Subject: Lander for a year's work near the lunar south pole

Hello,

Our institute needs a robotic lunar lander to study the soil at about 70° south for one year. We will fly one craft and build one a year at most. It carries at least 20 kg of instruments and an arm that digs 200 mm deep. The arm lifts 0.3 kg in its scoop and hands samples of at least 1.5 cm³ to a mass spectrometer on board. We want to see it hold that load at full stretch in our hall on Earth, with nothing taking its weight.

For launch, everything must fit in a cylinder 4.2 m across and 3.4 m high, and weigh at most 2,000 kg fuelled. That includes 950 kg of two storable propellants in equal volumes, 1.12 kg/l on average. The launcher holds the craft at four release seats on a 1,180 mm square, each with four M8 screws on a 60 mm circle. Nothing that carries equipment may have a natural frequency below 35 Hz.

We supply the main engine: 4.7 kN, 880 mm long, four M8 on a 170 mm circle, fed at 10 bar. Our ground set charges helium to 130 bar.

It touches down at up to 2 m/s, on slopes up to 12°, with rocks up to 250 mm high under the body.

The sun circles low, at most 20° above the horizon. We need 120 W by day whatever its bearing, on a 27 V supply. The night lasts two weeks and takes bare structure to −150 °C. The electronics must come through it.

Tanks, structure, legs and arm mechanics should cost no more than 3 million euros, without the engines, instruments and electronics. We have no money for tooling that is used once.

Please send us a concept with your reasoning.

# The design

**Four seats, four tanks**

The propellant comes first, because it is over half the launch mass. 950 kg at 1.12 kg/l is 848 litres. Two spheres of about 0.97 m would hold it, but stacked over an 880 mm engine with 0.4 m of ground clearance they reach 3.2 m, and no equipment fits above them under the 3.4 m limit. I take four spheres of 770 mm in a ring, one over each release seat, with the engine in the middle. Launch load then enters each shell at its pole, through a turned sump that is also the seat. With 6 mm walls they hold 4 × 228 = 912 litres.

At 10 bar the wall carries 1.0 × 382 / (2 × 6) = 32 MPa. That is low enough for 5052 aluminium, even where welding has softened it. The halves are spun, and one former makes all eight. This is where the cost aim decides: forged or cast nodes would need dies for one craft. The structure between the tanks is therefore mostly laser-cut sheet, rolled or sawn tube and turned fittings, welded in a jig. Welding pulls such a ring out of true, so the leg brackets and the posts under the bay are milled afterwards, and peel shims take up the rest.

Four 480 mm spacers join the tanks. Four 40 × 3 mm tubes rise at 33° to a 12 mm thrust plate, and each carries 4,700 / (4 × sin 33°) = 2.2 kN.

Pushing out 848 litres at 10 bar takes 8,500 bar-litres of helium. Four titanium spheres of 400 mm hold 119 litres, which gives 119 × (130 − 10) = 14,280 and leaves room for cooling. Their 8 mm wall works at 13 × 196 / (2 × 8) = 159 MPa, against a yield of 275 for grade 2. Two sit on the +x spacer, strapped into cradles. The other two stand fore and aft and balance each other.

**Coming down**

Folding legs would save width, but the craft doesn't need it. Fixed legs with 400 mm pads span 3.72 m of the 4.2 m allowed, and no leg has to unfold. Each leg is an inverted tripod: two lower struts swing as one frame from the tank, and a telescopic main strut crushes a honeycomb cartridge at 16 kN. A spring would rebound and a damper needs fluid and seals, and this leg lands only once.

The case I size for is two legs taking the whole landing. With some propellant left I count 850 kg: ½ × 850 × 2² = 1,700 J, plus 150 J of weight over the travel. Two cartridges over an 80 mm stroke absorb 2 × 16 × 80 = 2,560 J. Half that stroke would fail. The geometry turns 80 mm in the strut into 111 mm at the pad.

The rod is 40 × 3 mm in 7075. If the whole 1,021 mm strut were that slim it would buckle at 40 kN, 2.5 times the crush load. The 12 mm pins see 16,000 / (2 × 113) = 71 MPa in double shear. At the pad the crush load gives 11.6 kN upward, so four legs brake an 800 kg craft at about 58 m/s². I use 60 m/s² for everything bolted on.

**A warm panel in a cold box**

With the sun at most 20° up, flat panels on the roof would catch a third of it at best. Four upright panels of 150 W stand as two vees and face four ways. At the worst bearing one of them works alone, 7° off square: 150 × cos 7° × cos 20° = 140 W. The roof is left free to radiate to the sky.

Decks full of boxes would bend under 160 kg of equipment and lose heat at every edge. I hang the units on both faces of one upright sandwich panel, 53 mm thick, which also braces the bay as a shear wall. It stands 140 mm to the arm's side. The gas spheres put about 30 kg m on the other side; 180 kg of loaded panel returns 25, and the arm the rest.

Its mounts must be stiff and yet leak little heat. Twenty-four flat cleats of phenolic laminate bridge a 20 mm gap, each 120 × 5 mm in section: 24 × 0.25 × 0.0006 / 0.020 = 0.18 W/K, or 27 W on a −150 °C night. Aluminium cleats would pass hundreds of times more. Isotope sources give 125 + 16 = 141 W inside two blankets. Eight bought heat pipes carry the day's heat to the roof and shut when cold.

**An arm that also works on Earth**

Links of 700 and 650 mm and 167 mm from wrist to lip reach 1,517 mm. The shoulder is 1,162 mm up, so the lip can go about 350 mm below ground.

On Earth the stretched arm with 0.3 kg needs an estimated 47 N m at the shoulder, still to be confirmed by weighing; on the Moon it needs a sixth. A 16 mm gear motor of 0.19 N m straight on a 100:1 strain wave set gives 11 N m at 57% efficiency. With a 74:16 spur pair between them it gives 50 N m at 3° a second, and the motor sits beside the axis. Less the lunar weight, about 28 N is left for digging at full stretch.

The azimuth bearings take the shoulder's torque as a tilt, 68 N m at its peak. 23 mm apart, they see about 3.0 kN each. All four joints are the same, although the wrist needs less: one set of drawings and set-ups costs less than four. The links are 40 × 1 mm titanium tubes with bonded and riveted titanium ends, so the cold doesn't part the bond.

A flat cable coiled in a bought twist capsule crosses each joint, so no round cable in the arm twists. Elsewhere the harness drops down the panel and through the deck. Each tank's propellant lines keep lanes of their own.

**Putting it together**

The tanks are welded complete with their insides, then joined into the ring and machined. Engines, pipes, gas spheres and valves follow, then the legs. The bay is screwed together empty and the units go in through its open sides. The arm is built aside, and its launch lock goes on last. For service, the faces of the valve boxes unscrew, and the one with the fill valves lifts 100 mm on its hoses.

**Where it stands against the letter**

- Envelope: met, 3.72 m across and 3.01 m high with the antenna stowed.
- Mass: met, 800 kg dry and 1,750 kg fuelled, of 2,000.
- Propellant: met, 848 litres in 912.
- Release seats and engine mount: met, M8 on 60 mm circles on a 1,180 mm square, and on 170 mm. The feed pipes' loss must be worked out and added to the reducer's 10 bar.
- 35 Hz: to be tested. I estimate 45 Hz for the top deck, the softest piece, and over 50 Hz for the bay.
- Tanks at 10 bar: met in the plain wall, 38 MPa at the 12 bar relief setting against 65 for annealed 5052; beside the brackets it has still to be worked out. Helium at 130 bar: met on paper, 1.7 below yield. At the 145 bar setting of the relief valve only 1.5 is left, so the spheres need a proof test.
- 2 m/s: met by energy on two legs; a first touch on one leg alone is to be tested. One cartridge takes only 1,280 J, so I must first calculate how the craft rocks on to the others. At 3 m/s all four would have to share. The cartridges work once.
- 12° slope: met at rest; tipping while the craft still moves is to be tested. The ankles tilt 15°. The tipping edge is 1,175 mm from the centre, so even a centre of mass at the very top would stand to 21°.
- 250 mm rocks: met, 296 mm under the lowest thruster with all legs crushed. Any sinking of the pads comes off that; 46 mm is left, to be checked against the soil.
- 120 W: met on level ground, 140 W at the panels, without shadows from the arm. On a 12° slope that can fall to 126 W, so the supply after the regulator's losses is to be tested. Losses over 5% would need stronger cells.
- 27 V: met, a 27 V bus behind the regulator.
- Night and one-year life: to be tested. Before that, the losses through blankets, cables and shut heat pipes must be added to the mounts' 27 W and set against 141 W. The arm's boards and the cameras must survive outside at −150 °C.
- Instruments: met if all 24.8 kg on the panel count. Without the 6.9 kg of camera electronics and science controller it is 17.9, plus 0.6 on the arm: missed by 1.5 kg, which must then be added. Do they count for you?
- Digging 200 mm: met for reach; the force in real soil is to be tested.
- Sample: met for size, since a core of 12.5 mm diameter and 16 mm length is 1.96 cm³. Pushing it out into the spectrometer's funnel is to be tested.
- 0.3 kg on Earth: to be tested. The drive gives 50 N m against an estimated 47. The brake alone holds 0.4 × 100 = 40 N m and counts on friction in the reducer, so holding with the power off is to be tested, and the brake must grow to over 0.47 N m. Since 40 is short of 47, the arm could sink on someone in your hall: whenever it is stretched out there, a trestle must stand just under it without touching, and nobody within its reach. I will send one with the craft (it isn't in the model yet), a bought trestle set to 1,100 mm, which stands 1.2 m out from the shoulder. With the craft on its pads that is 1,162 − 20 − 1,100 = 42 mm under the forearm, less its sag. If the arm sinks, the trestle bears about 47 / 1.2 = 39 N. The Moon asks only 47 / 6 = 8 N m of the brake.
- Cost: not costed; to be priced before release. Shared spinning formers, laser-cut sheet, welding and four equal joints serve it. The ring's welding jig would be used once, so it must be set up from reusable parts. The valve box has a flat face, because a spun dome on it would need a former of its own for a single piece, and would cover nothing.

design.py (build123d, millimetres) builds the pieces and their assembly, and ends with product, the parts list, where each made piece names the folder of its shop programs. Its other words: bodies: what moves as one, the first standing still; joins: how the copies of a body hold; joints: a tree, each at 0 in the pose drawn; flexible: thin and springy; stops: copies that meet at the end of a range; loops: pins that close a linkage; couples: gears, screws, belts and cables; springs: their two ends; cables: drawn only; order: each copy with the way it comes from, and how far; show: about six seconds of the product at work; set: formed after fitting; digs: goes into the ground; carries: the load of its use; yearly: how many are made in a year; spec: the ratings, loads, sizes and flows of such a product; drives: what moves each axis; tools: tool points with their payload. Part 1 of 6:

FILE: design.py
"""Luna 25 lunar lander: tank ring, four tripod legs, instrument bay and a four-axis digging arm."""
import math
from contextlib import contextmanager

from build123d import *


SEAM = 0.1  # fit-up gap of a welded saddle, and the bond line of a glued spigot
CUT_GAP = 0.3  # room round a laser-cut edge that slips over another piece
THICK_BEND = 7.5  # inside radius in 5 mm sheet
PITCH = {2: 0.4, 2.5: 0.45, 3: 0.5, 4: 0.7, 5: 0.8, 6: 1.0, 8: 1.25, 10: 1.5, 12: 1.75, 16: 2.0}
PORT_PITCH = 1.5  # all ports take the ring-sealed stud ends of DIN 3852 form A
CLEAR = {2: 2.4, 2.5: 2.9, 3: 3.4, 4: 4.5, 5: 5.5, 6: 6.6, 8: 9, 10: 11, 12: 13.5, 16: 17.5}

# Tank ring
TANK_R, TANK_XY, TANK_Z = 385, 590, 850
TANK_WALL, TANK_PORT, TANK_BAR = 6, 40, 10
TANK_U = TANK_XY * math.sqrt(2)  # a tank's distance from the centre line
GAS_INLET_UP, SENSOR_UP, SENSOR_L = 55, 60, 18  # elevations on a tank, and a sensor's height
SUMP_D, SUMP_BOSS, SUMP_NECK, SUMP_H, OUTLET_Z = 200, 80, 10, 50, 28
SEAT_PCD = 60  # the four sumps are the separation seats, so that launch loads enter each shell square and at its pole
SPOT_D, SPOT_DEEP, SEAL_T, STEM = 32, 3, 1.5, {12: 12, 16: 12, 22: 14}  # seats, sealing rings and threads of the unions
VENT_D, VENT_H, BOSS_D, BOSS_H = 85, 36, 50, 18
SPACER_R, SPACER_WALL, BAND_W, BAND_T = 240, 4, 24, 3
SPACER_L = round(2 * (TANK_XY - math.sqrt(TANK_R**2 - (SPACER_R - SPACER_WALL) ** 2) - SEAM), 1)
WINDOW = (316, 264)  # seat of a vessel in its spacer, along and round it
POST_X, POST_Y, POST_Z, POST_D, POST_BALL, POST_FACE, POST_RIM = 405, 555, 1270, 90, 22, 8, 7
POST_OUT = math.hypot(TANK_XY - POST_X, TANK_XY - POST_Y)
POST_LEAN = math.degrees(math.atan2(POST_OUT, POST_Z - POST_FACE - TANK_Z))
POST_L = math.hypot(POST_OUT, POST_Z - POST_FACE - TANK_Z) - TANK_R - SEAM

# Gas spheres, and the front and rear vessels
GAS_R, GAS_OUT, GAS_UP = 200, 442, (72, 3)  # distance from the spacer's axis, elevations
GAS_WALL, GAS_PORT, GAS_BAR = 8, 20, 130
CRADLE_R, CRADLE_T, CRADLE_BAND = 130, 5, 28
STRAP_SEAT = CRADLE_R + SEAM + BAND_T
CRADLE_TOP = round(GAS_OUT - math.sqrt(GAS_R**2 - (CRADLE_R - CRADLE_T) ** 2) - SEAM, 1)
STRAP_W, STRAP_T, STRAP_TURN, STRAP_PULL, STRAP_CROWN = 18, 0.8, 32, 0.3, 60  # pull: how much closer it is bent than it lies; crown: the outer strap's bend over the inner one
CLAMP_NOSE, CLAMP_BACK, CLAMP_L, CLAMP_DOWN, CLAMP_SCREWS = 6, 4, 46, 9, (-16, 16)  # a bar across each end of a strap, so far below the cradle's rim
TAKE_UP = 3  # left under each bar, with 1 kN in the strap: the two bars can draw in another 5 mm of it
ANCHOR, ANCHOR_T, ANCHOR_EDGE = 20, 14, 3
VESSEL_Z, VESSEL_CAP, VESSEL_COLLAR, VESSEL_CAP_H, VESSEL_BOSS_H = 1228, 172, 196, 8, 4
FOOT_AT, FOOT_D, FOOT_BALL, FOOT_FACE, LUG_T = (160, 140, -150), 90, 17, 9, 20
LUG_SHIM = 3  # the lugs stand clear of the feet and are drilled to match them after welding; peel shims fill the gaps
FOOT_L = math.dist(FOOT_AT, (0, 0, 0)) - GAS_R - SEAM
FOOT_LEAN = math.degrees(math.acos(FOOT_AT[0] / math.dist(FOOT_AT, (0, 0, 0))))

# Saddle boxes on the tanks
BOX_W, BOX_OUT, BOX_LEAN, BOX_T, BOX_ROOF = 320, 486, 17, 3, 250  # the face leans, the ends are level
BOX_EDGE = {1: 277, -1: -320}  # upper and lower edge, along the face
BOX_SCREWS, BOX_SCREW_IN, BOX_LIP = (-240, -20, 200), 18, 20  # roof and floor are welded in and carry the valves; only the face comes off
COVER_GAP, COVER_SHIM, COVER_SHIM_W = 1, 0.8, 16  # on each side of a cover: room for its bends, the box's welds and paint, and a peel shim that leaves 0.2 of it
BLOCK, BLOCK_IN, BLOCK_SCREWS, BOX_INLET, INLET_D = (240, 110, 104), 100, (-80, 80), (30, 182), 18  # the valve block on the floor, and its cable's hole
BLOCK_PORTS = (-54, -18, 18, 54)  # under the block, from the craft's corner: to the tank's own pod, from its sump, to its mate's pod, to a landing engine
FILL_VALVES, FILTER_AT, REGULATOR_AT = [(-115, 195), (85, 195)], (-112, -252), (100, -225)
TOP_VALVES, TOP_VALVE_IN, TOP_LEADS_IN = (-96, -48, 0, 48, 96), 60, 110
HOSE_HOLES = [(FILTER_AT[0] + 82, FILTER_AT[1]), *((REGULATOR_AT[0], REGULATOR_AT[1] + side * 71) for side in (1, -1))]  # past the ports of filter and regulator
SIDE_FILTER_AT, VALVE_SHELVES, SHELF_VALVES, PYRO_L, PYRO_PORT = (125, 432), (175, -140), (26, 68), 112, 58

# Engines and pipes
THRUST_Z, THRUST_D, THRUST_T, ENGINE_PCD = 1300, 420, 12, 170
TRUSS_D, TRUSS_WALL, TRUSS_UP = 40, 3, 33
TRUSS_FROM = math.sqrt(TANK_R**2 - (TRUSS_D / 2 - TRUSS_WALL) ** 2) + SEAM
TRUSS_TO = (THRUST_Z - TANK_Z) / math.sin(math.radians(TRUSS_UP))
ENGINE_PORT_U, ENGINE_PORT_Z = 110, 1050
FEED_D, FEED_WALL, FEED_BEND, FEED_U, UNION_L = 16, 1.5, 48, 400, 26
GAS_PIPE_D, GAS_PIPE_WALL, GAS_PIPE_BEND, MANIFOLD, MANIFOLD_PORT, REDUCER_H = 8, 1, 32, (100, 100, 50), 25, 60
LANDING_Y, LANDING_Z, LANDING_PCD, LANDING_SHELF, LANDING_T = 275, 800, 80, 150, 4

# Thruster pods, on a radius of the tank that slopes down
POD_DOWN, POD_TOP, POD_FRONT, POD_W, POD_H, POD_T, LEAD_D = 23, 25, 545, 110, 100, 4, 14
POD_LEADS_Z = (-58, -34, -10)  # a hole in the front for the two tubes of each small thruster, and one for their cables
NOZZLE_OUT, SMALL_OUT, POD_TAB, POD_ARM, POD_ARM_Z, SHIELD_D, SHIELD_T, SHIELD_HOLE = 494, 600, -120, 165, -90, 105, 3, 18
SMALL_THREAD, SMALL_STEM, SMALL_STEM_D, SMALL_PORTS = 18, 30, 13, (-3.5, 3.5)  # a small thruster's tubes leave the end of its M16 stem, and its cable the side

# Legs, in their own plane: u outward from the centre line, z up
ROOT_V, ROOT_Z = 300, 460
STRUT_UP, STRUT_PIN_H = 24, 36  # the upper pin's elevation on the tank, and its height over the shell
PAD_U, PAD_D, PAD_H = 1662, 400, 70
KNEE_U, KNEE_Z, BALL_Z, BALL_R, NECK_D, PAD_TILT = 1690, 115, 58, 20, 24, 15
STROKE = 80
PIN_D, TONGUE, SLOT, FORK_W, EYE_R = 12, 16, 16.4, 32, 20
CYLINDER_D, ROD_D, LOWER_D = 55, 40, 40
CYLINDER_BORE, PISTON_D, ROD_WALL, LOWER_WALL = 46, 50, 3, 2.5
FORK_L, FORK_SLOT, SPIGOT_L, CUTTER_R = 75, 60, 40, 6.5
CYLINDER_END, BUSH_IN, BUSH_FLANGE, BUSH_END, PISTON_L, COLLAR_AT = 495, 25, 6, 580, 30, 412  # along the strut from its upper pin
GLAND_D, GLAND_L, GLAND_THREAD = 72, 46, 24
ROOT_BASE, ROOT_BALL = 190, 26
KNUCKLE_END, KNUCKLE_T, CONE_L, EYE_L, STUD_SEAT, HEEL_W = 106, 40, 31, 62, 33, 28
STUB_D, STUB_L, CONE_SPIGOT, SHANK_D, SHANK_L = 25, 40, 60, 18, 23
CROSS_PIN_D, CROSS_PIN_L, STUB_PIN, TUBE_PIN = 6, 40, 24, 20  # spring pins take the pull in the lower struts; how far in from each shoulder
PAD_T, HUB_D, HUB_RIM, RETAINER_D, RETAINER_H, RETAINER_PCD, STAR_R, STAR_W, STAR_T = 2, 80, (92, 3), 72, 14, 56, 92, 28, 10
PAD_FLAT, PAD_CORNER, HUB_VENT = 70, 14, 12
TOP_U = TANK_U + (TANK_R + STRUT_PIN_H) * math.cos(math.radians(STRUT_UP))
TOP_Z = TANK_Z + (TANK_R + STRUT_PIN_H) * math.sin(math.radians(STRUT_UP))
STRUT_L = math.hypot(KNEE_U - TOP_U, TOP_Z - KNEE_Z)
STRUT_LEAN = math.degrees(math.atan2(KNEE_U - TOP_U, TOP_Z - KNEE_Z))
VEE_L = math.hypot(KNEE_U - TANK_U, ROOT_Z - KNEE_Z)
VEE_RISE = math.degrees(math.atan2(ROOT_Z - KNEE_Z, KNEE_U - TANK_U))
VEE_HALF = math.degrees(math.atan2(ROOT_V, VEE_L))
LOWER_L = math.hypot(ROOT_V, VEE_L) - KNUCKLE_END - CONE_L - EYE_L
ROD_FROM = CYLINDER_END - BUSH_IN
ROD_L = STRUT_L - FORK_L - ROD_FROM
ROOT_LEAN = math.degrees(math.atan2(ROOT_V, TANK_Z - ROOT_Z))
ROOT_H = math.hypot(ROOT_V, TANK_Z - ROOT_Z) - TANK_R - SEAM

# Landing radar, from the front spacer's axis
RADAR_Z, RADAR_T, RADAR_X, HORN_Y, HORN_W = -196, 6, 230, -595, 70
STAY_D, STAY_X, STAY_TOP, STAY_FOOT = 14, 195, (-239, 93), -450
STAY_EYE, STAY_LUG_T, STAY_PAD_W, STAY_PAD_FROM, STAY_PAD_SPAN = 20, 5, 38, 137, 26  # a stay's top is bolted between two lugs on a pad; angles round the spacer
STAY_L = math.dist(STAY_TOP, (STAY_FOOT, RADAR_Z))
STAY_LEAN = math.degrees(math.atan2(STAY_TOP[0] - STAY_FOOT, STAY_TOP[1] - RADAR_Z))
DOPPLER, DOPPLER_AT, DOPPLER_YAW, DOPPLER_TILT, DOPPLER_UP = (150, 160, 58), (170, -556), 35, 50, 104
MOUNT_W, MOUNT_T, MOUNT_FOOT, MOUNT_SCREWS = 110, 5, 70, (-35, 35)
HORN_SCREWS, LANDING_CAMERA_AT = [(-50, HORN_Y), (50, HORN_Y)], (-200, -335)
LOWER_ANTENNA_AT, UPPER_ANTENNA_AT = (0, -470), (0, 120)  # low-gain antennas under the radar bracket and on the rear radiator

# Instrument bay
BAY_X, BAY_Y, DECK_Z, TOP_DECK_Z, EAR_H = 450, 590, 1560, 2575, 46
BAY_T, DECK_T, BAY_FOOT_T, INSULATOR_T, FOOT_SHIM = 5, 5, 15, 6, 2  # the posts are milled and the feet drilled after welding; peel shims take up the frame's twist
TOP_FLANGE = 80  # both free edges of the top deck are folded up
PANEL_X = -140  # the equipment panel's place balances the two gas spheres, and brings the centre of mass on to the engine's axis
PANEL_SKIN, PANEL_CORE, PANEL_GAP, PANEL_CORNER = 1.5, 50, 44, 30  # a sandwich that stands clear of walls and decks
PANEL_T = PANEL_CORE + 2 * PANEL_SKIN
PANEL_CLEAT_W, PANEL_CLEAT_T, PANEL_CLEAT_PITCH = 120, 5, 90  # flat laminate on both faces: little heat leaves by it, and its plies take the panel's weight and shear in their plane
PANEL_CLEAT_ENDS, PANEL_CLEAT_ROWS = (2, 84), (15, 68)  # from the wall or deck: one row of screws in a block, and one in the panel
CLEAT_BLOCK_H, CLEAT_BLOCK_PITCH = 24, 64
BLANKET_T, BLANKET_ROOM, WINDOW_D = 5, {"front": 222, "back": 202}, 110  # a hood on each face keeps the isotopes' heat in at night
WINDOWS = ("Laser mass spectrometer", "Neutron detector", "Ion analyser", "Dust monitor", "Laser reflector")
FACES = {"front": -1, "back": 1}
FRAME_Z = POST_Z + FOOT_SHIM + INSULATOR_T
ARCH_R, ARCH_Z = 407, 1119
WALL_H = TOP_DECK_Z - BAY_T - DECK_Z
CLEAT, CLEAT_T, CLEAT_W, CLEAT_HOLE, CLEAT_TAPER = 55, 5, 60, 28, 11
CLEAT_X, CLEAT_Y, CLEAT_Z = (-345, 345), (-250, 0, 250), (1780, 2015, 2250)
TOP_CLEAT_X = (-390, 130, 390)  # beside the top deck's flanges, and in its wider field
TRUNK_Y, LANE_Z, PLUG_OUT, HARNESS_D, WALL_HOLE_D = -415, 1640, 22, 46, 24  # the harness on the panel's two faces
LANE_X = {side: PANEL_X + side * (PANEL_T / 2 + PLUG_OUT) for side in (-1, 1)}
WALL_HOLE = (LANE_X[1], 2490)
HARNESS_HOLES = [(PANEL_X + side * (PANEL_T + HARNESS_D + 6) / 2, TRUNK_Y) for side in (-1, 1)]
SOLAR_W, SOLAR_H, SOLAR_Z, SOLAR_YAW, RIDGE_Y, RIDGE_T = 680, 1160, 1540, 41.5, 1055, 2
SOLAR_SKIN, SOLAR_CORE = 0.5, 12
SOLAR_T = SOLAR_CORE + 2 * SOLAR_SKIN
CELLS, CELL_PITCH, CELL_T = (22, 21), (30, 54), 0.8
CLIP_Z, CLIP_W, CLIP_T, CLIP_X, CLIP_SCREW = (1630, 1965, 2325), 32, 4, 482, 420
SOLAR_SCREW = 600  # from the ridge
ROOF_L, ROOF_W, ROOF_Y, ROOF_Z, ROOF_T, ROOF_EDGE, ROOF_GAP = 1680, 482, 95, 2772, 2, 15, 6
ROOF_POST_D, ROOF_POST_X, ROOF_POST_Y = 30, 410, 120
ROOF_POST_L = ROOF_Z - ROOF_T - TOP_DECK_Z
HEAT_PIPE, HEAT_PIPE_Y, HEAT_PIPE_FOOT, HEAT_PIPE_END = 14, (-361, -107, 163, 485), 1660, 810  # up both faces beside every unit, and out under the roof on that side
HEAT_PIPE_X = {side: PANEL_X + side * (PANEL_T + HEAT_PIPE) / 2 for side in (-1, 1)}
TRACKER_Y, TRACKER_W, TRACKER_L, HOOD_D, TRACKER_SCREWS = -510, 150, 272, 184, (50, 91)
SHELF_X, SHELF_Y, SHELF_Z, SHELF_T, SHELF_SCREWS = 280, (-695, -400), 2690, 5, (302, (-555, -440))
WEDGE_H, WEDGE_W, WEDGE_SEAT = 136, 208, 100
CAMERA_AT, SUN_SENSORS = (-176, -657), [(28, -660), (250, -660), (-248, -470)]
MAST, MAST_X, MAST_Z, MAST_BOLTS, MAST_ACCESS, MAST_CAP_T = 50, -185, (2330, 2790), (2370, 2500), 12, 6
ACTUATOR_H, ACTUATOR_HOLES, ACTUATOR_PCD, ACTUATOR_BORE, YOKE_T, YOKE_H, YOKE_BACK = 66, 32, 34, 14, 5, 62, 44
ANTENNA_L, ANTENNA_UP = 440, 7

# Units on the equipment panel, in three columns between its heat pipes: name, what it is, width, height, depth, kg, face, place on that face
COLUMN = [(a + b) / 2 for a, b in zip(HEAT_PIPE_Y, HEAT_PIPE_Y[1:])]
UNITS = [
    ("Laser mass spectrometer", "LAZMA-LR laser mass spectrometer with soil inlet, 27 V 8 W", 200, 150, 220, 2.8, "front", (COLUMN[0], 1755)),
    ("Neutron detector", "ADRON-LR neutron and gamma detector, 27 V 7 W", 260, 200, 190, 6.7, "front", (COLUMN[2], 2090)),
    ("Ion analyser", "ARIES-L ion and neutral particle analyser, 27 V 9 W", 170, 220, 170, 4.6, "front", (COLUMN[0], 2190)),
    ("Dust monitor", "PmL dust monitor, 27 V 4 W", 130, 130, 110, 2.8, "front", (COLUMN[2] - 68, 2305)),
    ("Camera electronics", "STS-L service camera system, 27 V 12 W", 200, 110, 130, 4.6, "front", (COLUMN[1], 2295)),
    ("Science controller", "BUNI science control and data unit, 27 V 5 W", 190, 120, 130, 2.3, "front", (COLUMN[0], 2410)),
    ("Laser reflector", "corner cube laser reflector", 110, 110, 50, 1.0, "front", (COLUMN[1], 2420)),
    ("Computer", "flight computer, 27 V 25 W", 150, 230, 200, 9, "front", (COLUMN[1], 1795)),
    ("Computer", "flight computer, 27 V 25 W", 150, 230, 200, 9, "front", (COLUMN[1], 2075)),
    ("Radio", "X-band transponder, 27 V 40 W", 90, 260, 160, 6, "front", (COLUMN[2] + 86, 1810)),
    ("Radio", "X-band transponder, 27 V 40 W", 90, 260, 160, 6, "front", (COLUMN[2] - 86, 1810)),
    ("Radar electronics", "Doppler radar processor, 27 V 30 W", 150, 150, 150, 7, "front", (COLUMN[0], 1955)),
    ("Night timer", "night timer, 3 V 0.2 W", 110, 90, 70, 1.5, "front", (COLUMN[2] + 68, 2430)),
    ("Battery", "lithium-ion battery 27 V 100 Ah with protection and thermistors", 260, 380, 200, 32, "back", (COLUMN[2], 1870)),
    ("Power regulator", "solar power regulator and distribution unit, 27 V 40 A", 220, 260, 170, 16, "back", (COLUMN[1], 2100)),
    ("Valve driver", "two-channel driver unit for engines, valves, pyros and antenna drives, 27 V 15 A", 220, 240, 170, 14, "back", (COLUMN[1], 1800)),
    ("Isotope generator", "radioisotope generator, 125 W heat, 6.5 W at 3 V", 170, 250, 160, 7, "back", (COLUMN[0], 1805)),
    ("Isotope heater", "radioisotope heater unit, 8 W", 80, 80, 60, 0.6, "back", (-476, 2130)),
    ("Isotope heater", "radioisotope heater unit, 8 W", 80, 80, 60, 0.6, "back", (COLUMN[1], 2440)),
    ("Inertial unit", "inertial measuring unit, 27 V 20 W", 170, 170, 140, 8, "back", (COLUMN[0], 2065)),
    ("Inertial unit", "inertial measuring unit, 27 V 20 W", 170, 170, 140, 8, "back", (COLUMN[2], 2195)),
    ("Amplifier", "X-band power amplifier, 27 V 35 W", 200, 120, 110, 5, "back", (COLUMN[1], 2335)),
    ("Amplifier", "X-band power amplifier, 27 V 35 W", 200, 120, 110, 5, "back", (COLUMN[2], 2390)),
]
UNIT_EAR, UNIT_FLANGE, PLUG_L = 16, 5, 14
PLUG_HALF = {"Power regulator": 60, "Valve driver": 102, "Computer": 50, "Science controller": 30, "Radar electronics": 24, "Camera electronics": 20, "Radio": 18, "Amplifier": 18}
CASE, CASE_WALL, CASE_AT, CASE_BOSS, LID_T = (150, 110, 38), 3, (COLUMN[0], 2300), 9, 2  # arm control unit
CONTROL_BOARD, CONTROL_HOLES, CASE_POSTS, CASE_EARS, CASE_SOCKETS = (120, 84), (108, 72), (138, 98), (166, 80), (-36, 0, 36)
CASE_SOCKET_Z, CASE_HEADER_Y, CASE_TAP = 27, -34, 8

# Arm
ARM_X, SHOULDER_Z, UPPER_ARM, FOREARM, ARM_RISE, SCOOP_AIM = -1042, 1162, 700, 650, 42, 142
LINK_D, LINK_WALL, LINK_FLANGE_D, LINK_FLANGE, LINK_PCD, LINK_PILOT, LINK_SPIGOT = 40, 1, 54, 5, 47, 28, 24
SPIGOT_WALL, LINK_WEB, RIVET_D, RIVET_HOLE = 1.2, 2, 4, 4.1  # the ends are of the tube's own metal, so the cold doesn't part their bond; four rivets back it up
PAD_X, PAD_W, PAD_Z, BRACKET_T, BRACKET_BORE, BRACKET_Z, TURRET_Z = 34, 44, 34, 8, 16, 34, 50  # a joint's side pad, and the brackets on its output
OUTRIGGER_W, OUTRIGGER_T, WEB_T = 56, 4, 8
SCOOP_W, SCOOP_T, SCOOP_HEEL, SCOOP_BACK, SCOOP_R, SCOOP_ARC, SCOOP_LIP = 46, 1.5, (-28, 30), 48, 66, 65, 22
SCOOP_RISE, SCOOP_MOUNT_L, SCOOP_SCREW_X, SCOOP_SCREW_Z = 12, 54, 22.5, 4.5  # the cheeks straddle a block on the wrist, and are screwed to it from the sides
SAMPLER_L, SAMPLER_BORE, CORE_L, EJECTOR_LEAD = 47, 12.5, 16, 6  # a core of 2 cm3 is rammed against the plunger, whose stroke takes it to the mouth
EJECTOR_D, EJECTOR_TAIL, PLUNGER_HEAD, PLUNGER_ROD, PLUNGER_PISTON = SAMPLER_BORE - SEAM, 20, 4, 4, (8, 3, 6)  # its tail stands in the scoop; diameter and ends of the piston
SPECTROMETER_AT, UPPER_EXIT = 80, 585  # along a link from its first pad
EXIT_D, PLUG_HOLE = 8, 16  # for a lead, and for a lead with its plug
LOCK_AT, LOCK_DOWN, LOCK_PIN, LOCK_LUG_T, LOCK_STROKE, LOCK_POST = 200, 45, 8, 4, 18, 40  # one pin holds a lug on each link: back from the elbow, and under the links
# Inside a joint, along its axis from the output face
HUB_FLANGE_D, HUB_FLANGE, HUB_BORE, HUB_PCD, HUB_TOP, SEAL_D = 54, 7, 20, 28, 55, 39
HUB_HOLLOW = 38
NOSE_D, NOSE = 44, 10  # the hub reaches out through a twist capsule, and the next link's bracket stands on it
CAPSULE_D, CAPSULE_Z, CAPSULE_LID, CAPSULE_BOSS = 78, (-9, -0.5), 1.2, (7, 4)  # a flat cable lies coiled in it, and winds from its rim to its core as the joint turns
CASE_LEAD, CORE_LEAD, CAPSULE_TAB = (35.5, 45), (31.5, 180), (27.5, 26, 2)  # radius and angle of its two leads; place and thickness of the tab that keeps its case from turning
LINK_STEP = PAD_Z + NOSE + BRACKET_Z  # across a joint, from one link to the next
LOCK_Y = -1.5 * LINK_STEP
BEARING, BEARING_Z, NUT_THREAD, NUT_H = (35, 47, 7), (14, 37), 34, 5
HOUSING_D, HOUSING_FLANGE_D, HOUSING_Z, HOUSING_FLANGE_Z, CUP_ROOM, ENCODER_Z = 54, 66, 7.5, 65, 48, 51.5
SPLINE_D, SPLINE_W, SPLINE_PCD, CUP_PD, CUP_L, CUP_BOSS, CUP_BOSS_H, CUP_BORE, CUP_PCD, WAVE_HUB = 60, 6.5, 54, 43.18, 21.4, 27.2, 3.6, 11, 19, 4.6
SPLINE_Z = HUB_TOP + CUP_L
HOUSING_TOP, WAVE_TOP = SPLINE_Z + SPLINE_W + 2, SPLINE_Z + SPLINE_W + WAVE_HUB
MODULE, WHEEL_TEETH, PINION_TEETH, BACKLASH, WHEEL_W, STRAIN_RATIO = 0.5, 74, 16, 0.04, 4, 100
PINION_W, PINION_BORE, PINION_FLAT, WHEEL_BORE, WHEEL_FLAT = 4.5, 3.04, 1.32, 8.04, 3.42  # both gears are driven by a flat, and bonded
GEAR_CHAMFER = 0.3
SEAT_FIT = 0.01  # a bearing's seat is so much under its outer ring
MOTOR_X = MODULE * (WHEEL_TEETH + PINION_TEETH) / 2
GEAR_ROOF, PLATE_TOP, COVER_TOP, COVER_WALL = 95, 102, 165, 1
GASKET_T, GASKET_GAP, WASHER_H, PINION_ROOM = 0.5, 0.4, 0.8, 19
MOTOR_D, MOTOR_L, MOTOR_PCD, BRAKE_D, BRAKE_L, BRAKE_PCD = 16, 59, 13, 28, 18, 23
BOARD_D, BOARD_T, STANDOFF_H, STANDOFF_R, PLUG_TAIL = 60, 1.6, 22, 21, 32
HEATER_Z, HEATER_H = 142, 16
SOCKETS = BUS_IN, BUS_OUT, SENSORS = (-4, 18), (-4, -18), (-19, 0)  # on the motor cover
LEAD_HOLE_D = 4  # the encoder's crimped contacts pass this hole before they snap into the sensor plug
BUS_HEADER, MOTOR_HEADER, BRAKE_HEADER, SENSOR_HEADER = (-12, 0), (4, 0), (-11, -21), (-19, 10.5)
# Each joint gives 0.19 N m x 462 x 0.57 = 50 N m, at 3.2 degrees a second; the shoulder's driver limits its peak to what the strain wave set bears, and the other three to less
TORQUES = {"azimuth": (40, 60), "shoulder": (50, 68), "elbow": (40, 60), "wrist": (20, 30)}


# ---------------------------------------------------------------- sketches and features that many pieces use
UP, DOWN = (Align.CENTER, Align.CENTER, Align.MIN), (Align.CENTER, Align.CENTER, Align.MAX)


def sin(degrees):
    return math.sin(math.radians(degrees))


def cos(degrees):
    return math.cos(math.radians(degrees))


def tan(degrees):
    return math.tan(math.radians(degrees))


def polar(r, degrees):
    return r * cos(degrees), r * sin(degrees)


def ring_of(d, count, first=0):
    return [polar(d / 2, first + 360 * k / count) for k in range(count)]


def corners(x, y):
    return [(x, y), (-x, y), (-x, -y), (x, -y)]


def arc(x, y, r):
    """A corner that is reached on an arc: anticlockwise for a positive radius."""
    return x, y, "arc", r


def outline(points, plane=Plane.XY):
    """A face through corners (x, y), rounded corners (x, y, radius) and arc() points."""
    path = []
    for before, p, after in zip(points[-1:] + points[:-1], points, points[1:] + points[:1]):
        if len(p) != 3:
            path.append(p)
            continue
        here = Vector(p[:2])
        a, b = (Vector(before[:2]) - here).normalized(), (Vector(after[:2]) - here).normalized()
        back = p[2] / tan(a.get_angle(b) / 2)
        path += [tuple(here + a * back)[:2], arc(*tuple(here + b * back)[:2], math.copysign(p[2], b.cross(a).Z))]
    edges = []
    for p, q in zip(path, path[1:] + path[:1]):
        a, b = Vector(p[:2]), Vector(q[:2])
        if len(q) == 4:
            rise = abs(q[3]) - math.sqrt(max(q[3] ** 2 - (b - a).length ** 2 / 4, 0))
            edges.append(Edge.make_three_point_arc(a, (a + b) / 2 + (b - a).normalized().cross(Vector(0, 0, 1)) * math.copysign(rise, q[3]), b))
        elif (b - a).length > 1e-6:
            edges.append(Edge.make_line(a, b))
    face = Face(Wire(edges))
    return plane * (face if face.normal_at().Z > 0 else -face)


def section(points, edge=0.5):
    """Half section (radius, z) of a round piece, anticlockwise; its square outside corners are chamfered by edge."""
    path = []
    for before, p, after in zip(points[-1:] + points[:-1], points, points[1:] + points[:1]):
        here = Vector(p[:2])
        a, b = Vector(before[:2]) - here, Vector(after[:2]) - here
        square = len(p) == 2 and len(after) < 4 and p[0] > 0 and abs(a.dot(b)) < 1e-6 and b.cross(a).Z > 0
        if edge and square and min(a.length, b.length) > 2.4 * edge:
            path += [tuple(here + way.normalized() * edge)[:2] for way in (a, b)]
        else:
            path.append(p)
    return outline(path, Plane.XZ)


def steps(*rows):
    """Corners of a stepped diameter, from rows (diameter, from z, to z)."""
    return [(d / 2, z) for d, *ends in rows for z in ends]


def on_sphere(r, sphere):
    """Where a ring of radius r meets a sphere whose crown is at z = 0."""
    return r, math.sqrt(sphere**2 - r**2) - sphere


def seat(hole, rim, sphere):
    """The hollow underside of a fitting that is welded on a sphere, from its hole to its rim."""
    return [on_sphere(hole / 2, sphere), arc(*on_sphere(rim / 2, sphere), -sphere)]


def strip(points, t, r, plane=Plane.XY):
    """Section of a bent strip: points run along its right face, and r is the inside radius (or a corner's own third number)."""
    right, left = [], []
    for k, p in enumerate(points):
        ways = [(Vector(b[:2]) - Vector(a[:2])).normalized() for a, b in zip(points[max(k - 1, 0):k + 1], points[max(k - 1, 0) + 1:k + 2])]
        side = Vector(0, 0, 1).cross(ways[0] + ways[-1]).normalized()
        other = tuple(Vector(p[:2]) + side * t / cos(ways[0].get_angle(ways[-1]) / 2))[:2]
        turn, inside = ways[0].cross(ways[-1]).Z, p[2] if len(p) > 2 else r
        right.append((*p[:2], inside + t * (turn > 0)) if turn else p)
        left.append((*other, inside + t * (turn < 0)) if turn else other)
    return outline(right + left[::-1], plane)


def flange(a, b, t, shape, angle=90):
    """A flange folded up, with an inside radius of t, from the edge a to b of a plate that lies to its left.
    shape: its height from the fold's outer corner, or its outline as (along from the middle, height)."""
    a, b = Vector(a), Vector(b)
    half, back, frame = (b - a).length / 2, 2 * t * tan(angle / 2), Plane(origin=(a + b) / 2, x_dir=(b - a).normalized(), z_dir=(0, 0, 1))
    shape = shape if isinstance(shape, list) else [(half, shape), (-half, shape)]
    end = lambda r: (-r * sin(angle), 2 * t - r * cos(angle))
    bend = outline([(0, 0), (0, t), arc(*end(t), -t), end(2 * t), arc(0, 0, 2 * t)], Plane.YZ.offset(-half))
    leg = Solid.extrude(outline([(-half, back), (half, back), *shape], Plane.XZ), (0, t, 0))
    return frame * Solid.extrude(bend, (2 * half, 0, 0)).fuse(Pos(0, -back, 0) * Rot(90 - angle, 0, 0) * leg)


def drilled(d, depth):
    """A blind hole down from z = 0, with the drill's point."""
    return Solid.revolve(outline([(0, 0), (0, -depth - d / 2 / tan(59)), (d / 2, -depth), (d / 2, 0)], Plane.XZ), 360, Axis.Z)


def tapped(d, depth):
    """A blind tapped hole down from z = 0, drilled two pitches deeper."""
    core, end = (d - PITCH[d]) / 2, depth + 2 * PITCH[d]
    return Solid.revolve(outline([(0, 0), (0, -end - core / tan(70)), (core, -end), (core, -depth), (d / 2, -depth), (d / 2, 0)], Plane.XZ), 360, Axis.Z)


def facing(at, way, x=None):
    """A place at a point, with its z along way."""
    return Plane(origin=at, z_dir=way, x_dir=x).location


def bore(d, places):
    """Cuts holes right through the piece that is being built."""
    with Locations(*places):
        Cylinder(d / 2, 4000, mode=Mode.SUBTRACT)


def pierce(d, depth, places):
    """Cuts holes through one wall of the piece that is being built."""
    with Locations(*places):
        Cylinder(d / 2, 2 * depth, mode=Mode.SUBTRACT)


def sink(tool, places):
    with Locations(*places):
        add(tool, mode=Mode.SUBTRACT)


def turned(points, edge=0.5):
    with BuildPart() as piece:
        revolve(section(points, edge), Axis.Z)
    return piece.part


def tube(d, wall, length):
    with BuildPart() as piece:
        with BuildSketch():
            Circle(d / 2)
            Circle(d / 2 - wall, mode=Mode.SUBTRACT)
        extrude(amount=length)
    return piece.part


def plate(points, t, holes=()):
    """A flat plate; holes: (diameter, places)."""
    with BuildPart() as piece:
        extrude(outline(points), t)
        for d, places in holes:
            bore(d, places)
    return piece.part


def disc(d, t, holes=()):
    with BuildPart() as piece:
        Cylinder(d / 2, t, align=UP)
        for hole, places in holes:
            bore(hole, places)
    return piece.part


def rounded_box(w, h, r):
    return [(x, y, r) for x, y in corners(w / 2, h / 2)]


def shell_section(r, t, hole, span=90):
    """Half section of a spun spherical shell about the origin, from its centre hole down to span degrees."""
    top, inner = math.degrees(math.acos(hole / 2 / r)), math.degrees(math.acos(hole / 2 / (r - t)))
    return [polar(r - t, 90 - span), polar(r, 90 - span), arc(*polar(r, top), r), polar(r - t, inner), arc(*polar(r - t, 90 - span), t - r)]


def cone_post(base, sphere, length, ball, hole):
    """Half section of a cone that stands on a sphere and ends in a ball whose centre is at z = length."""
    rim = on_sphere(base / 2, sphere)[1] + POST_RIM
    touch = math.degrees(math.acos(ball / math.hypot(base / 2, length - rim)) - math.atan2(length - rim, base / 2))
    return [(0, hole[1]), (hole[0] / 2, hole[1]), *seat(hole[0], base, sphere), (base / 2, rim), (ball * cos(touch), length + ball * sin(touch)), arc(0, length + ball, ball)]


def pipe(points, d, wall, r):
    with BuildPart() as piece:
        with BuildLine(Plane.XZ) as path:
            FilletPolyline(*points, radius=r)
        with BuildSketch(Plane(origin=path.line @ 0, z_dir=path.line % 0)):
            Circle(d / 2)
            Circle(d / 2 - wall, mode=Mode.SUBTRACT)
        sweep(path=path.line)
    return piece.part


# ---------------------------------------------------------------- tanks
def make_tank_top():
    with BuildPart() as half:
        revolve(section(shell_section(TANK_R, TANK_WALL, TANK_PORT), 0), Axis.Z)
        pierce(8, 10, [Rot(0, GAS_INLET_UP - 90, 0) * Pos(0, 0, TANK_R)])  # gas inlet
    return half.part


def make_tank_bottom():
    return turned(shell_section(TANK_R, TANK_WALL, TANK_PORT), 0)


BAFFLE_DOWN, BAFFLE_T, SCREEN_D, SCREEN_T, MESH_T, VANE_T = 60, 2, 400, 2, 0.4, 1  # vanes wick liquid to a mesh, which keeps 3.7 litres free of gas over the outlet
SCREEN_Z = SEAM - math.sqrt((TANK_R - TANK_WALL) ** 2 - SCREEN_D**2 / 4)
RIB_T, RIB_SPAN, RIB_END, STRUT_RIB_UP, POST_RIB_UP = 10, 58, 35, 30, 57  # ribs behind the strut bracket and the post


def make_baffle():
    r = math.sqrt((TANK_R - TANK_WALL) ** 2 - BAFFLE_DOWN**2) - SEAM
    return disc(2 * r, BAFFLE_T, [(420, [(0, 0)]), (50, ring_of(r + 210, 12))])


def make_outlet_screen():
    return disc(SCREEN_D, SCREEN_T, [(36, ring_of(100, 6) + ring_of(200, 12) + ring_of(290, 18))])


def make_capillary_mesh():
    return disc(SCREEN_D - 60, MESH_T)  # seam-welded to the screen, well clear of the fillets on the shell


def make_vane():
    r, low, high = TANK_R - TANK_WALL - SEAM, SCREEN_Z + SCREEN_T + MESH_T + SEAM, -BAFFLE_DOWN - SEAM
    out = lambda z: math.sqrt(r**2 - z**2)
    return plate([(60, low), (out(low), low), arc(out(high), high, r), (out(high) - 40, high), (60, low + 40)], VANE_T)


def make_tank_rib():
    r, half = TANK_R - TANK_WALL - SEAM, RIB_SPAN / 2
    return plate([polar(r - RIB_END, -half), polar(r, -half), arc(*polar(r, half), r), polar(r - RIB_END, half)], RIB_T)


def sump_section():
    rim = on_sphere(SUMP_D / 2, TANK_R)[1]
    return [(0, SUMP_H - 6), (TANK_PORT / 2, SUMP_H - 6), *seat(TANK_PORT, SUMP_D, TANK_R), (SUMP_D / 2, rim + 10), (SUMP_BOSS / 2, SUMP_NECK), (SUMP_BOSS / 2, SUMP_H), (0, SUMP_H)]


SUMP_PORTS = {to: (thread, facing((*polar(SUMP_BOSS / 2 - SPOT_DEEP, angle), OUTLET_Z), (*polar(1, angle), 0)))
              for to, thread, angle in (("engine", 22, 0), ("drain", 12, 90), ("valves", 12, 180))}
SEAT_HOLES = [(x, y, SUMP_H) for x, y in ring_of(SEAT_PCD, 4, 45)]


def make_sump():
    with BuildPart() as sump:
        revolve(section(sump_section()), Axis.Z)
        for thread, port in SUMP_PORTS.values():
            with Locations(port):
                Cylinder(SPOT_D / 2, 5, align=UP, mode=Mode.SUBTRACT)
                Cylinder(thread / 2, SUMP_BOSS / 3, align=DOWN, mode=Mode.SUBTRACT)
        sink(tapped(8, 16), SEAT_HOLES)
    return sump.part


def make_vent_pad():
    rim = on_sphere(VENT_D / 2, TANK_R)[1]
    return turned([*seat(16, VENT_D, TANK_R), (VENT_D / 2, rim + 7), (24, 14), (24, 20), (17, 20), (17, VENT_H), (8, VENT_H)])  # M16 x 1.5 through


def make_tank_boss():
    rim = on_sphere(BOSS_D / 2, TANK_R)[1]
    return turned([*seat(12, BOSS_D, TANK_R), (BOSS_D / 2, rim + 5), (12, 10), (12, BOSS_H), (6, BOSS_H)])  # M12 x 1.5 through


def tank_post_section():
    return cone_post(POST_D, TANK_R, POST_L, POST_BALL, (30, 24))


def make_tank_post():
    top = Pos(0, 0, POST_L) * Rot(0, -POST_LEAN, 0) * Pos(0, 0, POST_FACE)
    with BuildPart() as post:
        revolve(section(tank_post_section()), Axis.Z)
        split(bisect_by=Plane(top), keep=Keep.BOTTOM)
        sink(tapped(10, 22), [top])
    return post.part


def make_spacer():
    return tube(2 * SPACER_R, SPACER_WALL, SPACER_L)


def window_edge(count=48):
    """A vessel's seat as (angle round the spacer, distance along it)."""
    return [(180 + math.degrees(WINDOW[1] / 2 * sin(a) / SPACER_R), SPACER_L / 2 + WINDOW[0] / 2 * cos(a)) for a in (360 * k / count for k in range(count))]


def make_front_spacer():
    rims = [Wire([Edge.make_spline([(*polar(r, a), z) for a, z in window_edge()], periodic=True, parameters=list(range(len(window_edge()) + 1)))]) for r in (SPACER_R - 70, SPACER_R + 70)]
    wall = Face.make_surface_from_curves(*rims)
    with BuildPart() as spacer:
        add(max(split_by(make_spacer(), wall), key=lambda solid: solid.volume))
    return spacer.part


def split_by(solid, face):
    """The solids into which a curved face parts a solid."""
    return Compound([*solid.solids()[0].split(face, keep=Keep.ALL)]).solids()


def make_spacer_band():
    return tube(2 * (SPACER_R + SEAM + BAND_T), BAND_T, BAND_W)


# ---------------------------------------------------------------- gas spheres and vessels
def make_sphere_half():
    return turned(shell_section(GAS_R, GAS_WALL, 0), 0)


def make_ported_half():
    return turned(shell_section(GAS_R, GAS_WALL, GAS_PORT), 0)


def make_sphere_port():
    rim = on_sphere(22, GAS_R)[1]
    return turned([*seat(12, 44, GAS_R), (22, rim + 4), (11, 8), (11, 15), (6, 15)])  # M12 x 1.5 through


def vessel_cap_section():
    step_z = on_sphere(VESSEL_CAP / 2, GAS_R)[1] + 3
    return [(0, 2), (GAS_PORT / 2, 2), *seat(GAS_PORT, VESSEL_COLLAR, GAS_R), (VESSEL_COLLAR / 2, step_z), *steps((VESSEL_CAP, step_z, VESSEL_CAP_H)), (0, VESSEL_CAP_H)]


def make_vessel_cap():
    return turned(vessel_cap_section())


def make_heater_boss():
    return plate([(-26, -26, 12), (26, -26, 12), (26, -4, 5), (80, -4, 3), (80, 4, 3), (26, 4, 5), (26, 26, 12), (-26, 26, 12)], VESSEL_BOSS_H)


def vessel_foot_section():
    return cone_post(FOOT_D, GAS_R, FOOT_L, FOOT_BALL, (30, 16))


def make_vessel_foot():
    side = Pos(0, 0, FOOT_L) * Rot(0, FOOT_LEAN, 0) * Pos(0, 0, FOOT_FACE)
    with BuildPart() as foot:
        revolve(section(vessel_foot_section()), Axis.Z)
        split(bisect_by=Plane(side), keep=Keep.BOTTOM)
        sink(tapped(8, 14), [side])
    return foot.part


LUG_HOLE = (FOOT_AT[1], VESSEL_Z - TANK_Z + FOOT_AT[2])


def make_vessel_lug():
    (y, z), r = LUG_HOLE, SPACER_R + SEAM
    foot = [(y + side, math.sqrt(r**2 - (y + side) ** 2)) for side in (-16, 16)]
    return plate([foot[0], arc(*foot[1], -r), (y + 16, z + 16, 8), (y - 16, z + 16, 8)], LUG_T, [(CLEAR[8], [LUG_HOLE])])


def cradle_edge(count=72):
    """The cradle's lower edge as (angle round it, height over the spacer's axis)."""
    return [(a, math.sqrt((SPACER_R + SEAM) ** 2 - ((CRADLE_R - CRADLE_T) * cos(a)) ** 2)) for a in (360 * k / count for k in range(count))]


def make_cradle():
    rims = [Wire([Edge.make_spline([(*polar(r, a), z) for a, z in cradle_edge()], periodic=True)]) for r in (CRADLE_R - 20, CRADLE_R + 20)]
    with BuildPart() as cradle:
        add(max(split_by(tube(2 * CRADLE_R, CRADLE_T, CRADLE_TOP), Face.make_surface_from_curves(*rims)), key=lambda solid: solid.center().Z))
        pierce(5, 10, clamp_screws(CRADLE_R, CRADLE_TOP))  # M5
    return cradle.part


STRAP_ENDS = [Rot(0, 0, STRAP_TURN + turn) for turn in (0, 180, 90, 270)]  # of the inner strap, then of the outer one


def clamp_screws(r, top):
    return [end * facing((r, y, top - CLAMP_DOWN), (1, 0, 0)) for end in STRAP_ENDS for y in CLAMP_SCREWS]


def make_cradle_band():
    with BuildPart() as band:
        add(tube(2 * STRAP_SEAT, BAND_T, CRADLE_BAND))
        pierce(CLEAR[5], 10, clamp_screws(STRAP_SEAT, CRADLE_BAND))
    return band.part


STRAP_R, RIM_Z = GAS_R - STRAP_PULL, CRADLE_TOP - GAS_OUT  # from the sphere's centre, as are the next two
CLAMP_AT = (STRAP_SEAT + TAKE_UP + STRAP_T + CLAMP_NOSE, RIM_Z - CLAMP_DOWN)
ANCHOR_AT = (CRADLE_R + SEAM + ANCHOR_T, RIM_Z - CRADLE_BAND - SEAM - ANCHOR / 2)


def strap(*crown):
    """A band round a gas sphere, in under a clamp on each side and out on to an anchor. Each bend: its centre, and its radius on the sphere's side."""
    (x, z), end = ANCHOR_AT, ANCHOR_AT[1] - ANCHOR / 2
    bends = [(Vector(at), r) for at, r in (*crown, ((0, 0), STRAP_R), (CLAMP_AT, -CLAMP_NOSE - STRAP_T), ((x - ANCHOR_EDGE, z + ANCHOR / 2 - ANCHOR_EDGE), ANCHOR_EDGE))]
    turns = [90, *(math.degrees(math.atan2((b - a).Y, (b - a).X) + math.acos((ra - rb) / (b - a).length)) for (a, ra), (b, rb) in zip(bends, bends[1:])), 0]

    def within(t):
        on = lambda at, r, turn: tuple(at + Vector(polar(r + t, turn)))[:2]
        path = [p for (at, r), first, last in zip(bends, turns, turns[1:]) for p in (on(at, r, first), arc(*on(at, r, last), -r - t))]
        return outline([*path, (x + t, end), (0, end)], Plane.XZ)

    with BuildPart() as band:
        extrude(within(STRAP_T), STRAP_W / 2, both=True)
        extrude(within(0), STRAP_W, both=True, mode=Mode.SUBTRACT)
        pierce(CLEAR[6], 3, [facing((x, 0, z), (1, 0, 0))])
        mirror(about=Plane.YZ)
    return band.part


def make_inner_strap():
    return strap()


def make_outer_strap():
    return strap(((0, STRAP_R + STRAP_T - math.sqrt(STRAP_CROWN**2 - STRAP_W**2 / 4)), STRAP_CROWN))


CLAMP_HOLES = [facing((CLAMP_BACK, 0, y), (1, 0, 0)) for y in CLAMP_SCREWS]


def make_strap_clamp():
    """Its two screws draw it toward the cradle, and its nose bends the strap in until that is tight."""
    r = CLAMP_NOSE
    with BuildPart() as clamp:
        extrude(outline([(0, r), arc(-r, 0, r), arc(0, -r, r), (CLAMP_BACK, -r), (CLAMP_BACK, r)]), CLAMP_L / 2, both=True)
        bore(CLEAR[5], CLAMP_HOLES)
    return clamp.part


def make_strap_anchor():
    half = ANCHOR / 2
    with BuildPart() as anchor:
        extrude(outline([(-ANCHOR_T, -half), (0, -half), (0, half, ANCHOR_EDGE), (-ANCHOR_T, half)]), half, both=True)
        bore(6, [facing((0, 0, 0), (1, 0, 0))])  # M6
    return anchor.part


# ---------------------------------------------------------------- saddle boxes
BOX_X = BOX_W / 2 - BOX_T  # inside of the side plates
COVER_X = BOX_X - COVER_GAP  # outside of a cover's flanges
BOX_CORNER = {side: (BOX_OUT * cos(BOX_LEAN) - y * sin(BOX_LEAN), BOX_OUT * sin(BOX_LEAN) + y * cos(BOX_LEAN)) for side, y in BOX_EDGE.items()}  # out and up from the tank's centre
BOX_BACK = BOX_CORNER[1][0] - BOX_ROOF


def on_box(out, up):
    """A point beside the tank as (along the box's face, square to it)."""
    return up * cos(BOX_LEAN) - out * sin(BOX_LEAN), out * cos(BOX_LEAN) + up * sin(BOX_LEAN)


def saddle_side(holes=()):
    r, low, high = math.sqrt(TANK_R**2 - BOX_X**2) + SEAM, BOX_CORNER[-1][1], BOX_CORNER[1][1]
    screws = [(y, BOX_OUT - BOX_SCREW_IN) for y in BOX_SCREWS]
    return plate([on_box(math.sqrt(r**2 - low**2), low), arc(*on_box(BOX_BACK, math.sqrt(r**2 - BOX_BACK**2)), -r), (*on_box(BOX_BACK, high), 2 * BOX_T),
                  (BOX_EDGE[1], BOX_OUT, 2 * BOX_T), (BOX_EDGE[-1], BOX_OUT, 2 * BOX_T)], BOX_T, [(CLEAR[3], screws), *holes])


def make_saddle_side():
    return saddle_side()


def make_filter_side():
    return saddle_side([(CLEAR[8], [SIDE_FILTER_AT])])


def make_saddle_rim():
    r = math.sqrt(TANK_R**2 - (BOX_W / 2) ** 2) + SEAM
    return plate([polar(r, 46), polar(r + 14, 46), arc(*polar(r + 14, 86), r + 14), polar(r, 86), arc(*polar(r, 46), -r)], BOX_T)


def cover_end(side, x, depth):
    """A place on the outside of a saddle cover's upper (1) or lower (-1) end."""
    return Pos(x, BOX_EDGE[side], 0) * Rot(-BOX_LEAN, 0, 0) * facing((0, 0, depth), (0, side, 0), (1, 0, 0))


BOX_HALF = BOX_X - SEAM


def to_tank(start, off):
    """The edge of a plate that reaches the tank; off: its distance from the tank's centre."""
    r = math.sqrt(TANK_R**2 - off**2) + 2
    deep = start - math.sqrt(r**2 - BOX_HALF**2)
    return [(BOX_HALF, deep), arc(-BOX_HALF, deep, -r)]


def saddle_roof(holes):
    front, back = BOX_LIP + 0.5, BOX_ROOF - 2 * BOX_T
    with BuildPart() as roof:
        extrude(outline([(-BOX_HALF, front), (BOX_HALF, front), (BOX_HALF, back), (-BOX_HALF, back)]), BOX_T)
        add(flange((BOX_HALF, back), (-BOX_HALF, back), BOX_T, to_tank(BOX_CORNER[1][1], BOX_BACK)))
        for d, places in holes:
            pierce(d, BOX_T + 1, places)
    return roof.part


def make_saddle_roof():
    return saddle_roof([])


def make_valve_roof():
    return saddle_roof([(CLEAR[16], [(x, TOP_VALVE_IN) for x in TOP_VALVES]), (INLET_D, [(0, TOP_LEADS_IN)])])


def make_saddle_floor():
    holes = [(CLEAR[5], [(x, BLOCK_IN) for x in BLOCK_SCREWS]), (14, [(x, BLOCK_IN) for x in BLOCK_PORTS]), (INLET_D, [(-BOX_INLET[0], BOX_INLET[1])])]
    return plate([(-BOX_HALF, BOX_LIP + 0.5), (BOX_HALF, BOX_LIP + 0.5), *to_tank(BOX_CORNER[-1][0], BOX_CORNER[-1][1] + BOX_T)], BOX_T, holes)

def saddle_cover(holes=()):
    t, x = BOX_T, COVER_X - 2 * BOX_T
    y = {side: edge - side * 2 * t * tan(45 - side * BOX_LEAN / 2) for side, edge in BOX_EDGE.items()}
    with BuildPart() as cover:
        extrude(outline([(x, y[1]), (-x, y[1]), (-x, y[-1]), (x, y[-1])]), t)
        for end in (1, -1):
            add(flange((end * x, y[end]), (-end * x, y[end]), t, BOX_LIP, 90 - end * BOX_LEAN))
        side = flange((x, y[-1] + 14), (x, y[1] - 2), t, 32)
        add([side, side.mirror(Plane.YZ)])
        bore(3, [facing((0, at, BOX_SCREW_IN), (1, 0, 0)) for at in BOX_SCREWS])  # M3
        for d, places in holes:
            pierce(d, t + 1, [(-px, py) for px, py in places])
    return cover.part


def make_saddle_cover():
    return saddle_cover()


def make_valve_cover():
    return saddle_cover([(CLEAR[8], [*FILL_VALVES, FILTER_AT, REGULATOR_AT]), (EXIT_D, HOSE_HOLES)])


def make_cover_shim():
    low, high, half = BOX_SCREWS[0] - COVER_SHIM_W, BOX_SCREWS[-1] + COVER_SHIM_W, COVER_SHIM_W / 2
    return plate([(low, -half), (high, -half), (high, half), (low, half)], COVER_SHIM, [(CLEAR[3], [(y, 0) for y in BOX_SCREWS])])


VALVE_SHELF = (104, 60)


def make_valve_shelf():
    length, width = VALVE_SHELF
    with BuildPart() as shelf:
        Box(length, width, BOX_T, align=Align.MIN)
        add(flange((0, 0), (length, 0), BOX_T, [(length / 2, 16), (-length / 2, 46)]))
        bore(CLEAR[8], [(x, width / 2) for x in SHELF_VALVES])
    return shelf.part


# ---------------------------------------------------------------- engine mounts and pipes
def mitred(d, wall, length, angle):
    """A tube or rod along z whose far end is sawn at an angle."""
    with BuildPart() as piece:
        with BuildSketch():
            Circle(d / 2)
            if wall:
                Circle(d / 2 - wall, mode=Mode.SUBTRACT)
        extrude(amount=length + 2 * d)
        split(bisect_by=Plane(Pos(0, 0, length) * Rot(0, -angle, 0)), keep=Keep.BOTTOM)
    return piece.part


def make_truss_tube():
    return mitred(TRUSS_D, TRUSS_WALL, TRUSS_TO - TRUSS_FROM, 90 - TRUSS_UP)


MANIFOLD_SCREWS = ring_of(100, 2)


def make_thrust_plate():
    return disc(THRUST_D, THRUST_T, [(CLEAR[8], ring_of(ENGINE_PCD, 4)), (70, ring_of(310, 4)), (6, MANIFOLD_SCREWS)])  # M6 for the manifold


def make_landing_shelf():
    t, half, r = LANDING_T, LANDING_SHELF / 2, SPACER_R + SEAM
    reach = lambda down: TANK_XY - LANDING_Y - math.sqrt(r**2 - (TANK_Z - LANDING_Z + down) ** 2)
    back, front = reach(0), -65
    middle = (back + front) / 2
    leg = [(reach(2 * t + 4), 2 * t + 4), arc(reach(110), 110, -r), (reach(110) - 25, 110), (front, 30)]
    with BuildPart() as shelf:
        with Locations((0, middle)):
            Box(2 * (half - 2 * t), back - front, t, align=UP)
        side = flange((half - 2 * t, front), (half - 2 * t, back), t, [(p[0] - middle, *p[1:]) for p in leg])
        add([side, side.mirror(Plane.YZ)])
        bore(56, [(0, 0)])
        bore(CLEAR[6], ring_of(LANDING_PCD, 4, 45))
    return shelf.part


def feed_path():
    z = TANK_Z - TANK_R - SEAM - OUTLET_Z
    return [(TANK_U - SUMP_BOSS / 2 + SPOT_DEEP - SEAL_T - UNION_L - SEAM, z), (FEED_U, z), (FEED_U, ENGINE_PORT_Z), (ENGINE_PORT_U + SEAM, ENGINE_PORT_Z)]


def make_feed_pipe():
    return pipe(feed_path(), FEED_D, FEED_WALL, FEED_BEND)


def gas_path():
    out, z = TANK_R + 2 * SEAM + BOSS_H + SEAL_T + UNION_L, THRUST_Z + THRUST_T + MANIFOLD_PORT
    return [(TANK_U - out * cos(GAS_INLET_UP), TANK_Z + out * sin(GAS_INLET_UP)), (TANK_U - (z - TANK_Z) / tan(GAS_INLET_UP), z), (MANIFOLD[0] / 2 + SEAM, z)]


def make_gas_pipe():
    return pipe(gas_path(), GAS_PIPE_D, GAS_PIPE_WALL, GAS_PIPE_BEND)


def make_thruster_pod():
    t, back = POD_T, TANK_R + 1
    half, middle = POD_W / 2 - 2 * t, (back + POD_FRONT) / 2
    r = math.sqrt(TANK_R**2 - (POD_W / 2 - t) ** 2) + SEAM
    touch = lambda h: (math.sqrt(r**2 - (POD_TOP - h) ** 2), h)
    cheek = [(POD_FRONT, POD_H), touch(POD_H), arc(*touch(22), -r), (back, 16)]
    with BuildPart() as pod:
        with Locations((back, -half)):
            Box(POD_FRONT - back, 2 * half, t, align=Align.MIN)
        side = flange((back, -half), (POD_FRONT, -half), t, [(p[0] - middle, *p[1:]) for p in cheek])
        add([side, side.mirror(Plane.XZ)])
        bore(CLEAR[16], [(NOZZLE_OUT, 0)])
    return pod.part


def make_pod_front():
    with BuildPart() as front:
        extrude(strip([(POD_FRONT, POD_TOP), (POD_FRONT, POD_TAB), (SMALL_OUT + 20, POD_TAB)], POD_T, POD_T + 1, Plane.XZ), POD_W / 2, both=True)
        bore(CLEAR[16], [(SMALL_OUT, 0)])
        bore(LEAD_D, [facing((0, 0, z), (1, 0, 0)) for z in POD_LEADS_Z])
    return front.part


def make_pod_arm():
    with BuildPart() as arm:
        extrude(strip([(POD_FRONT + POD_T, POD_W / 2), (POD_FRONT + POD_T, -POD_ARM), (SMALL_OUT + 20, -POD_ARM)], POD_T, POD_T + 1), 18, both=True)
        bore(CLEAR[16], [facing((SMALL_OUT, 0, 0), (0, 1, 0))])
    return arm.part


def make_thruster_shield():
    return disc(SHIELD_D, SHIELD_T, [(CLEAR[16], [(-SHIELD_HOLE, 0)])])


# ---------------------------------------------------------------- legs
def root_bracket_section():
    points = cone_post(ROOT_BASE, TANK_R, ROOT_H, ROOT_BALL, (40, 46))
    return [points[0], points[1], (30, 46), *seat(130, ROOT_BASE, TANK_R), *points[4:]]


def make_root_bracket():
    with BuildPart() as bracket:
        revolve(section(root_bracket_section()), Axis.Z)
        with Locations(Pos(0, 0, ROOT_H) * Rot(0, ROOT_LEAN, 0) * Pos(0, 0, -EYE_R - 3)):
            Box(SLOT, 300, 100, align=UP, mode=Mode.SUBTRACT)
            with Locations(*[(side * (FORK_W / 2 + 100), 0, 0) for side in (-1, 1)]):
                Box(200, 300, 100, align=UP, mode=Mode.SUBTRACT)
        pierce(PIN_D, FORK_W, [Pos(0, 0, ROOT_H) * Rot(0, ROOT_LEAN + 90, 0)])
    return bracket.part


STRUT_BASE, STRUT_BASE_W, STRUT_BASE_T = 148, 64, 6


def strut_bracket_section():
    pin = STRUT_PIN_H - SEAM
    return [(0, 2), (10, 2), *seat(20, STRUT_BASE, TANK_R), (STRUT_BASE / 2, STRUT_BASE_T), (38, STRUT_BASE_T), (17 * cos(35), pin + 17 * sin(35)), arc(0, pin + 17, 17)]


def make_strut_bracket():
    with BuildPart() as bracket:
        revolve(section(strut_bracket_section()), Axis.Z)
        Box(STRUT_BASE + 2, STRUT_BASE_W, 200, mode=Mode.INTERSECT)
        with Locations(*[(0, side * (TONGUE / 2 + 30), STRUT_BASE_T) for side in (-1, 1)]):
            Box(STRUT_BASE, 60, 60, align=UP, mode=Mode.SUBTRACT)
        bore(PIN_D, [facing((0, 0, STRUT_PIN_H - SEAM), (0, 1, 0))])
    return bracket.part


def end_section(d, bore_d, length):
    """Half section of a strut end: a ball round the pin, a shank of diameter d, and a hollow spigot for the tube's bore."""
    spigot, end = bore_d / 2 - SEAM, length + SPIGOT_L  # bonded in; the main strut pushes on its shoulders, and the lower struts pull on cross pins
    return [(0, -EYE_R), arc(EYE_R, 0, EYE_R), *([(d / 2, length - 14)] if d > 2 * EYE_R else []), (d / 2, length), (spigot, length), (spigot, end), (10, end), (10, length), (0, length)]


def milled_gap(width, end, place):
    """Cuts a gap with round corners, across the piece along x, from below up to z = end."""
    extrude(place * outline([(y, end - 60 + z, r) for y, z, r in rounded_box(width, 120, CUTTER_R)], Plane.YZ), 50, both=True, mode=Mode.SUBTRACT)


def fork(d, bore_d):
    with BuildPart() as piece:
        revolve(section(end_section(d, bore_d, FORK_L)), Axis.Z)
        milled_gap(SLOT, FORK_SLOT, Pos())
        for side in (-1, 1):
            milled_gap(30, 20, Pos(0, side * (FORK_W / 2 + 15)))
        bore(PIN_D, [Rot(90, 0, 0)])
    return piece.part


def make_upper_fork():
    return fork(CYLINDER_D, CYLINDER_BORE)


def make_lower_fork():
    return fork(ROD_D, ROD_D - 2 * ROD_WALL)


def cross_pin(z):
    """The head of a spring pin that crosses a strut."""
    return facing((CROSS_PIN_L / 2, 0, z), (1, 0, 0), (0, 1, 0))


TUBE_PINS, CONE_PINS = [cross_pin(TUBE_PIN), cross_pin(LOWER_L - TUBE_PIN)], [cross_pin(-STUB_PIN), cross_pin(CONE_L + TUBE_PIN)]


def make_root_eye():
    with BuildPart() as eye:
        revolve(section(end_section(LOWER_D, LOWER_D - 2 * LOWER_WALL, EYE_L)), Axis.Z)
        for side in (-1, 1):
            milled_gap(50, ROOT_BALL + 20, Rot(VEE_HALF, 0, 0) * Pos(0, side * (TONGUE / 2 + 25)))
        bore(PIN_D, [Rot(VEE_HALF + 90, 0, 0)])
        bore(CROSS_PIN_D, [cross_pin(EYE_L + TUBE_PIN)])
    return eye.part
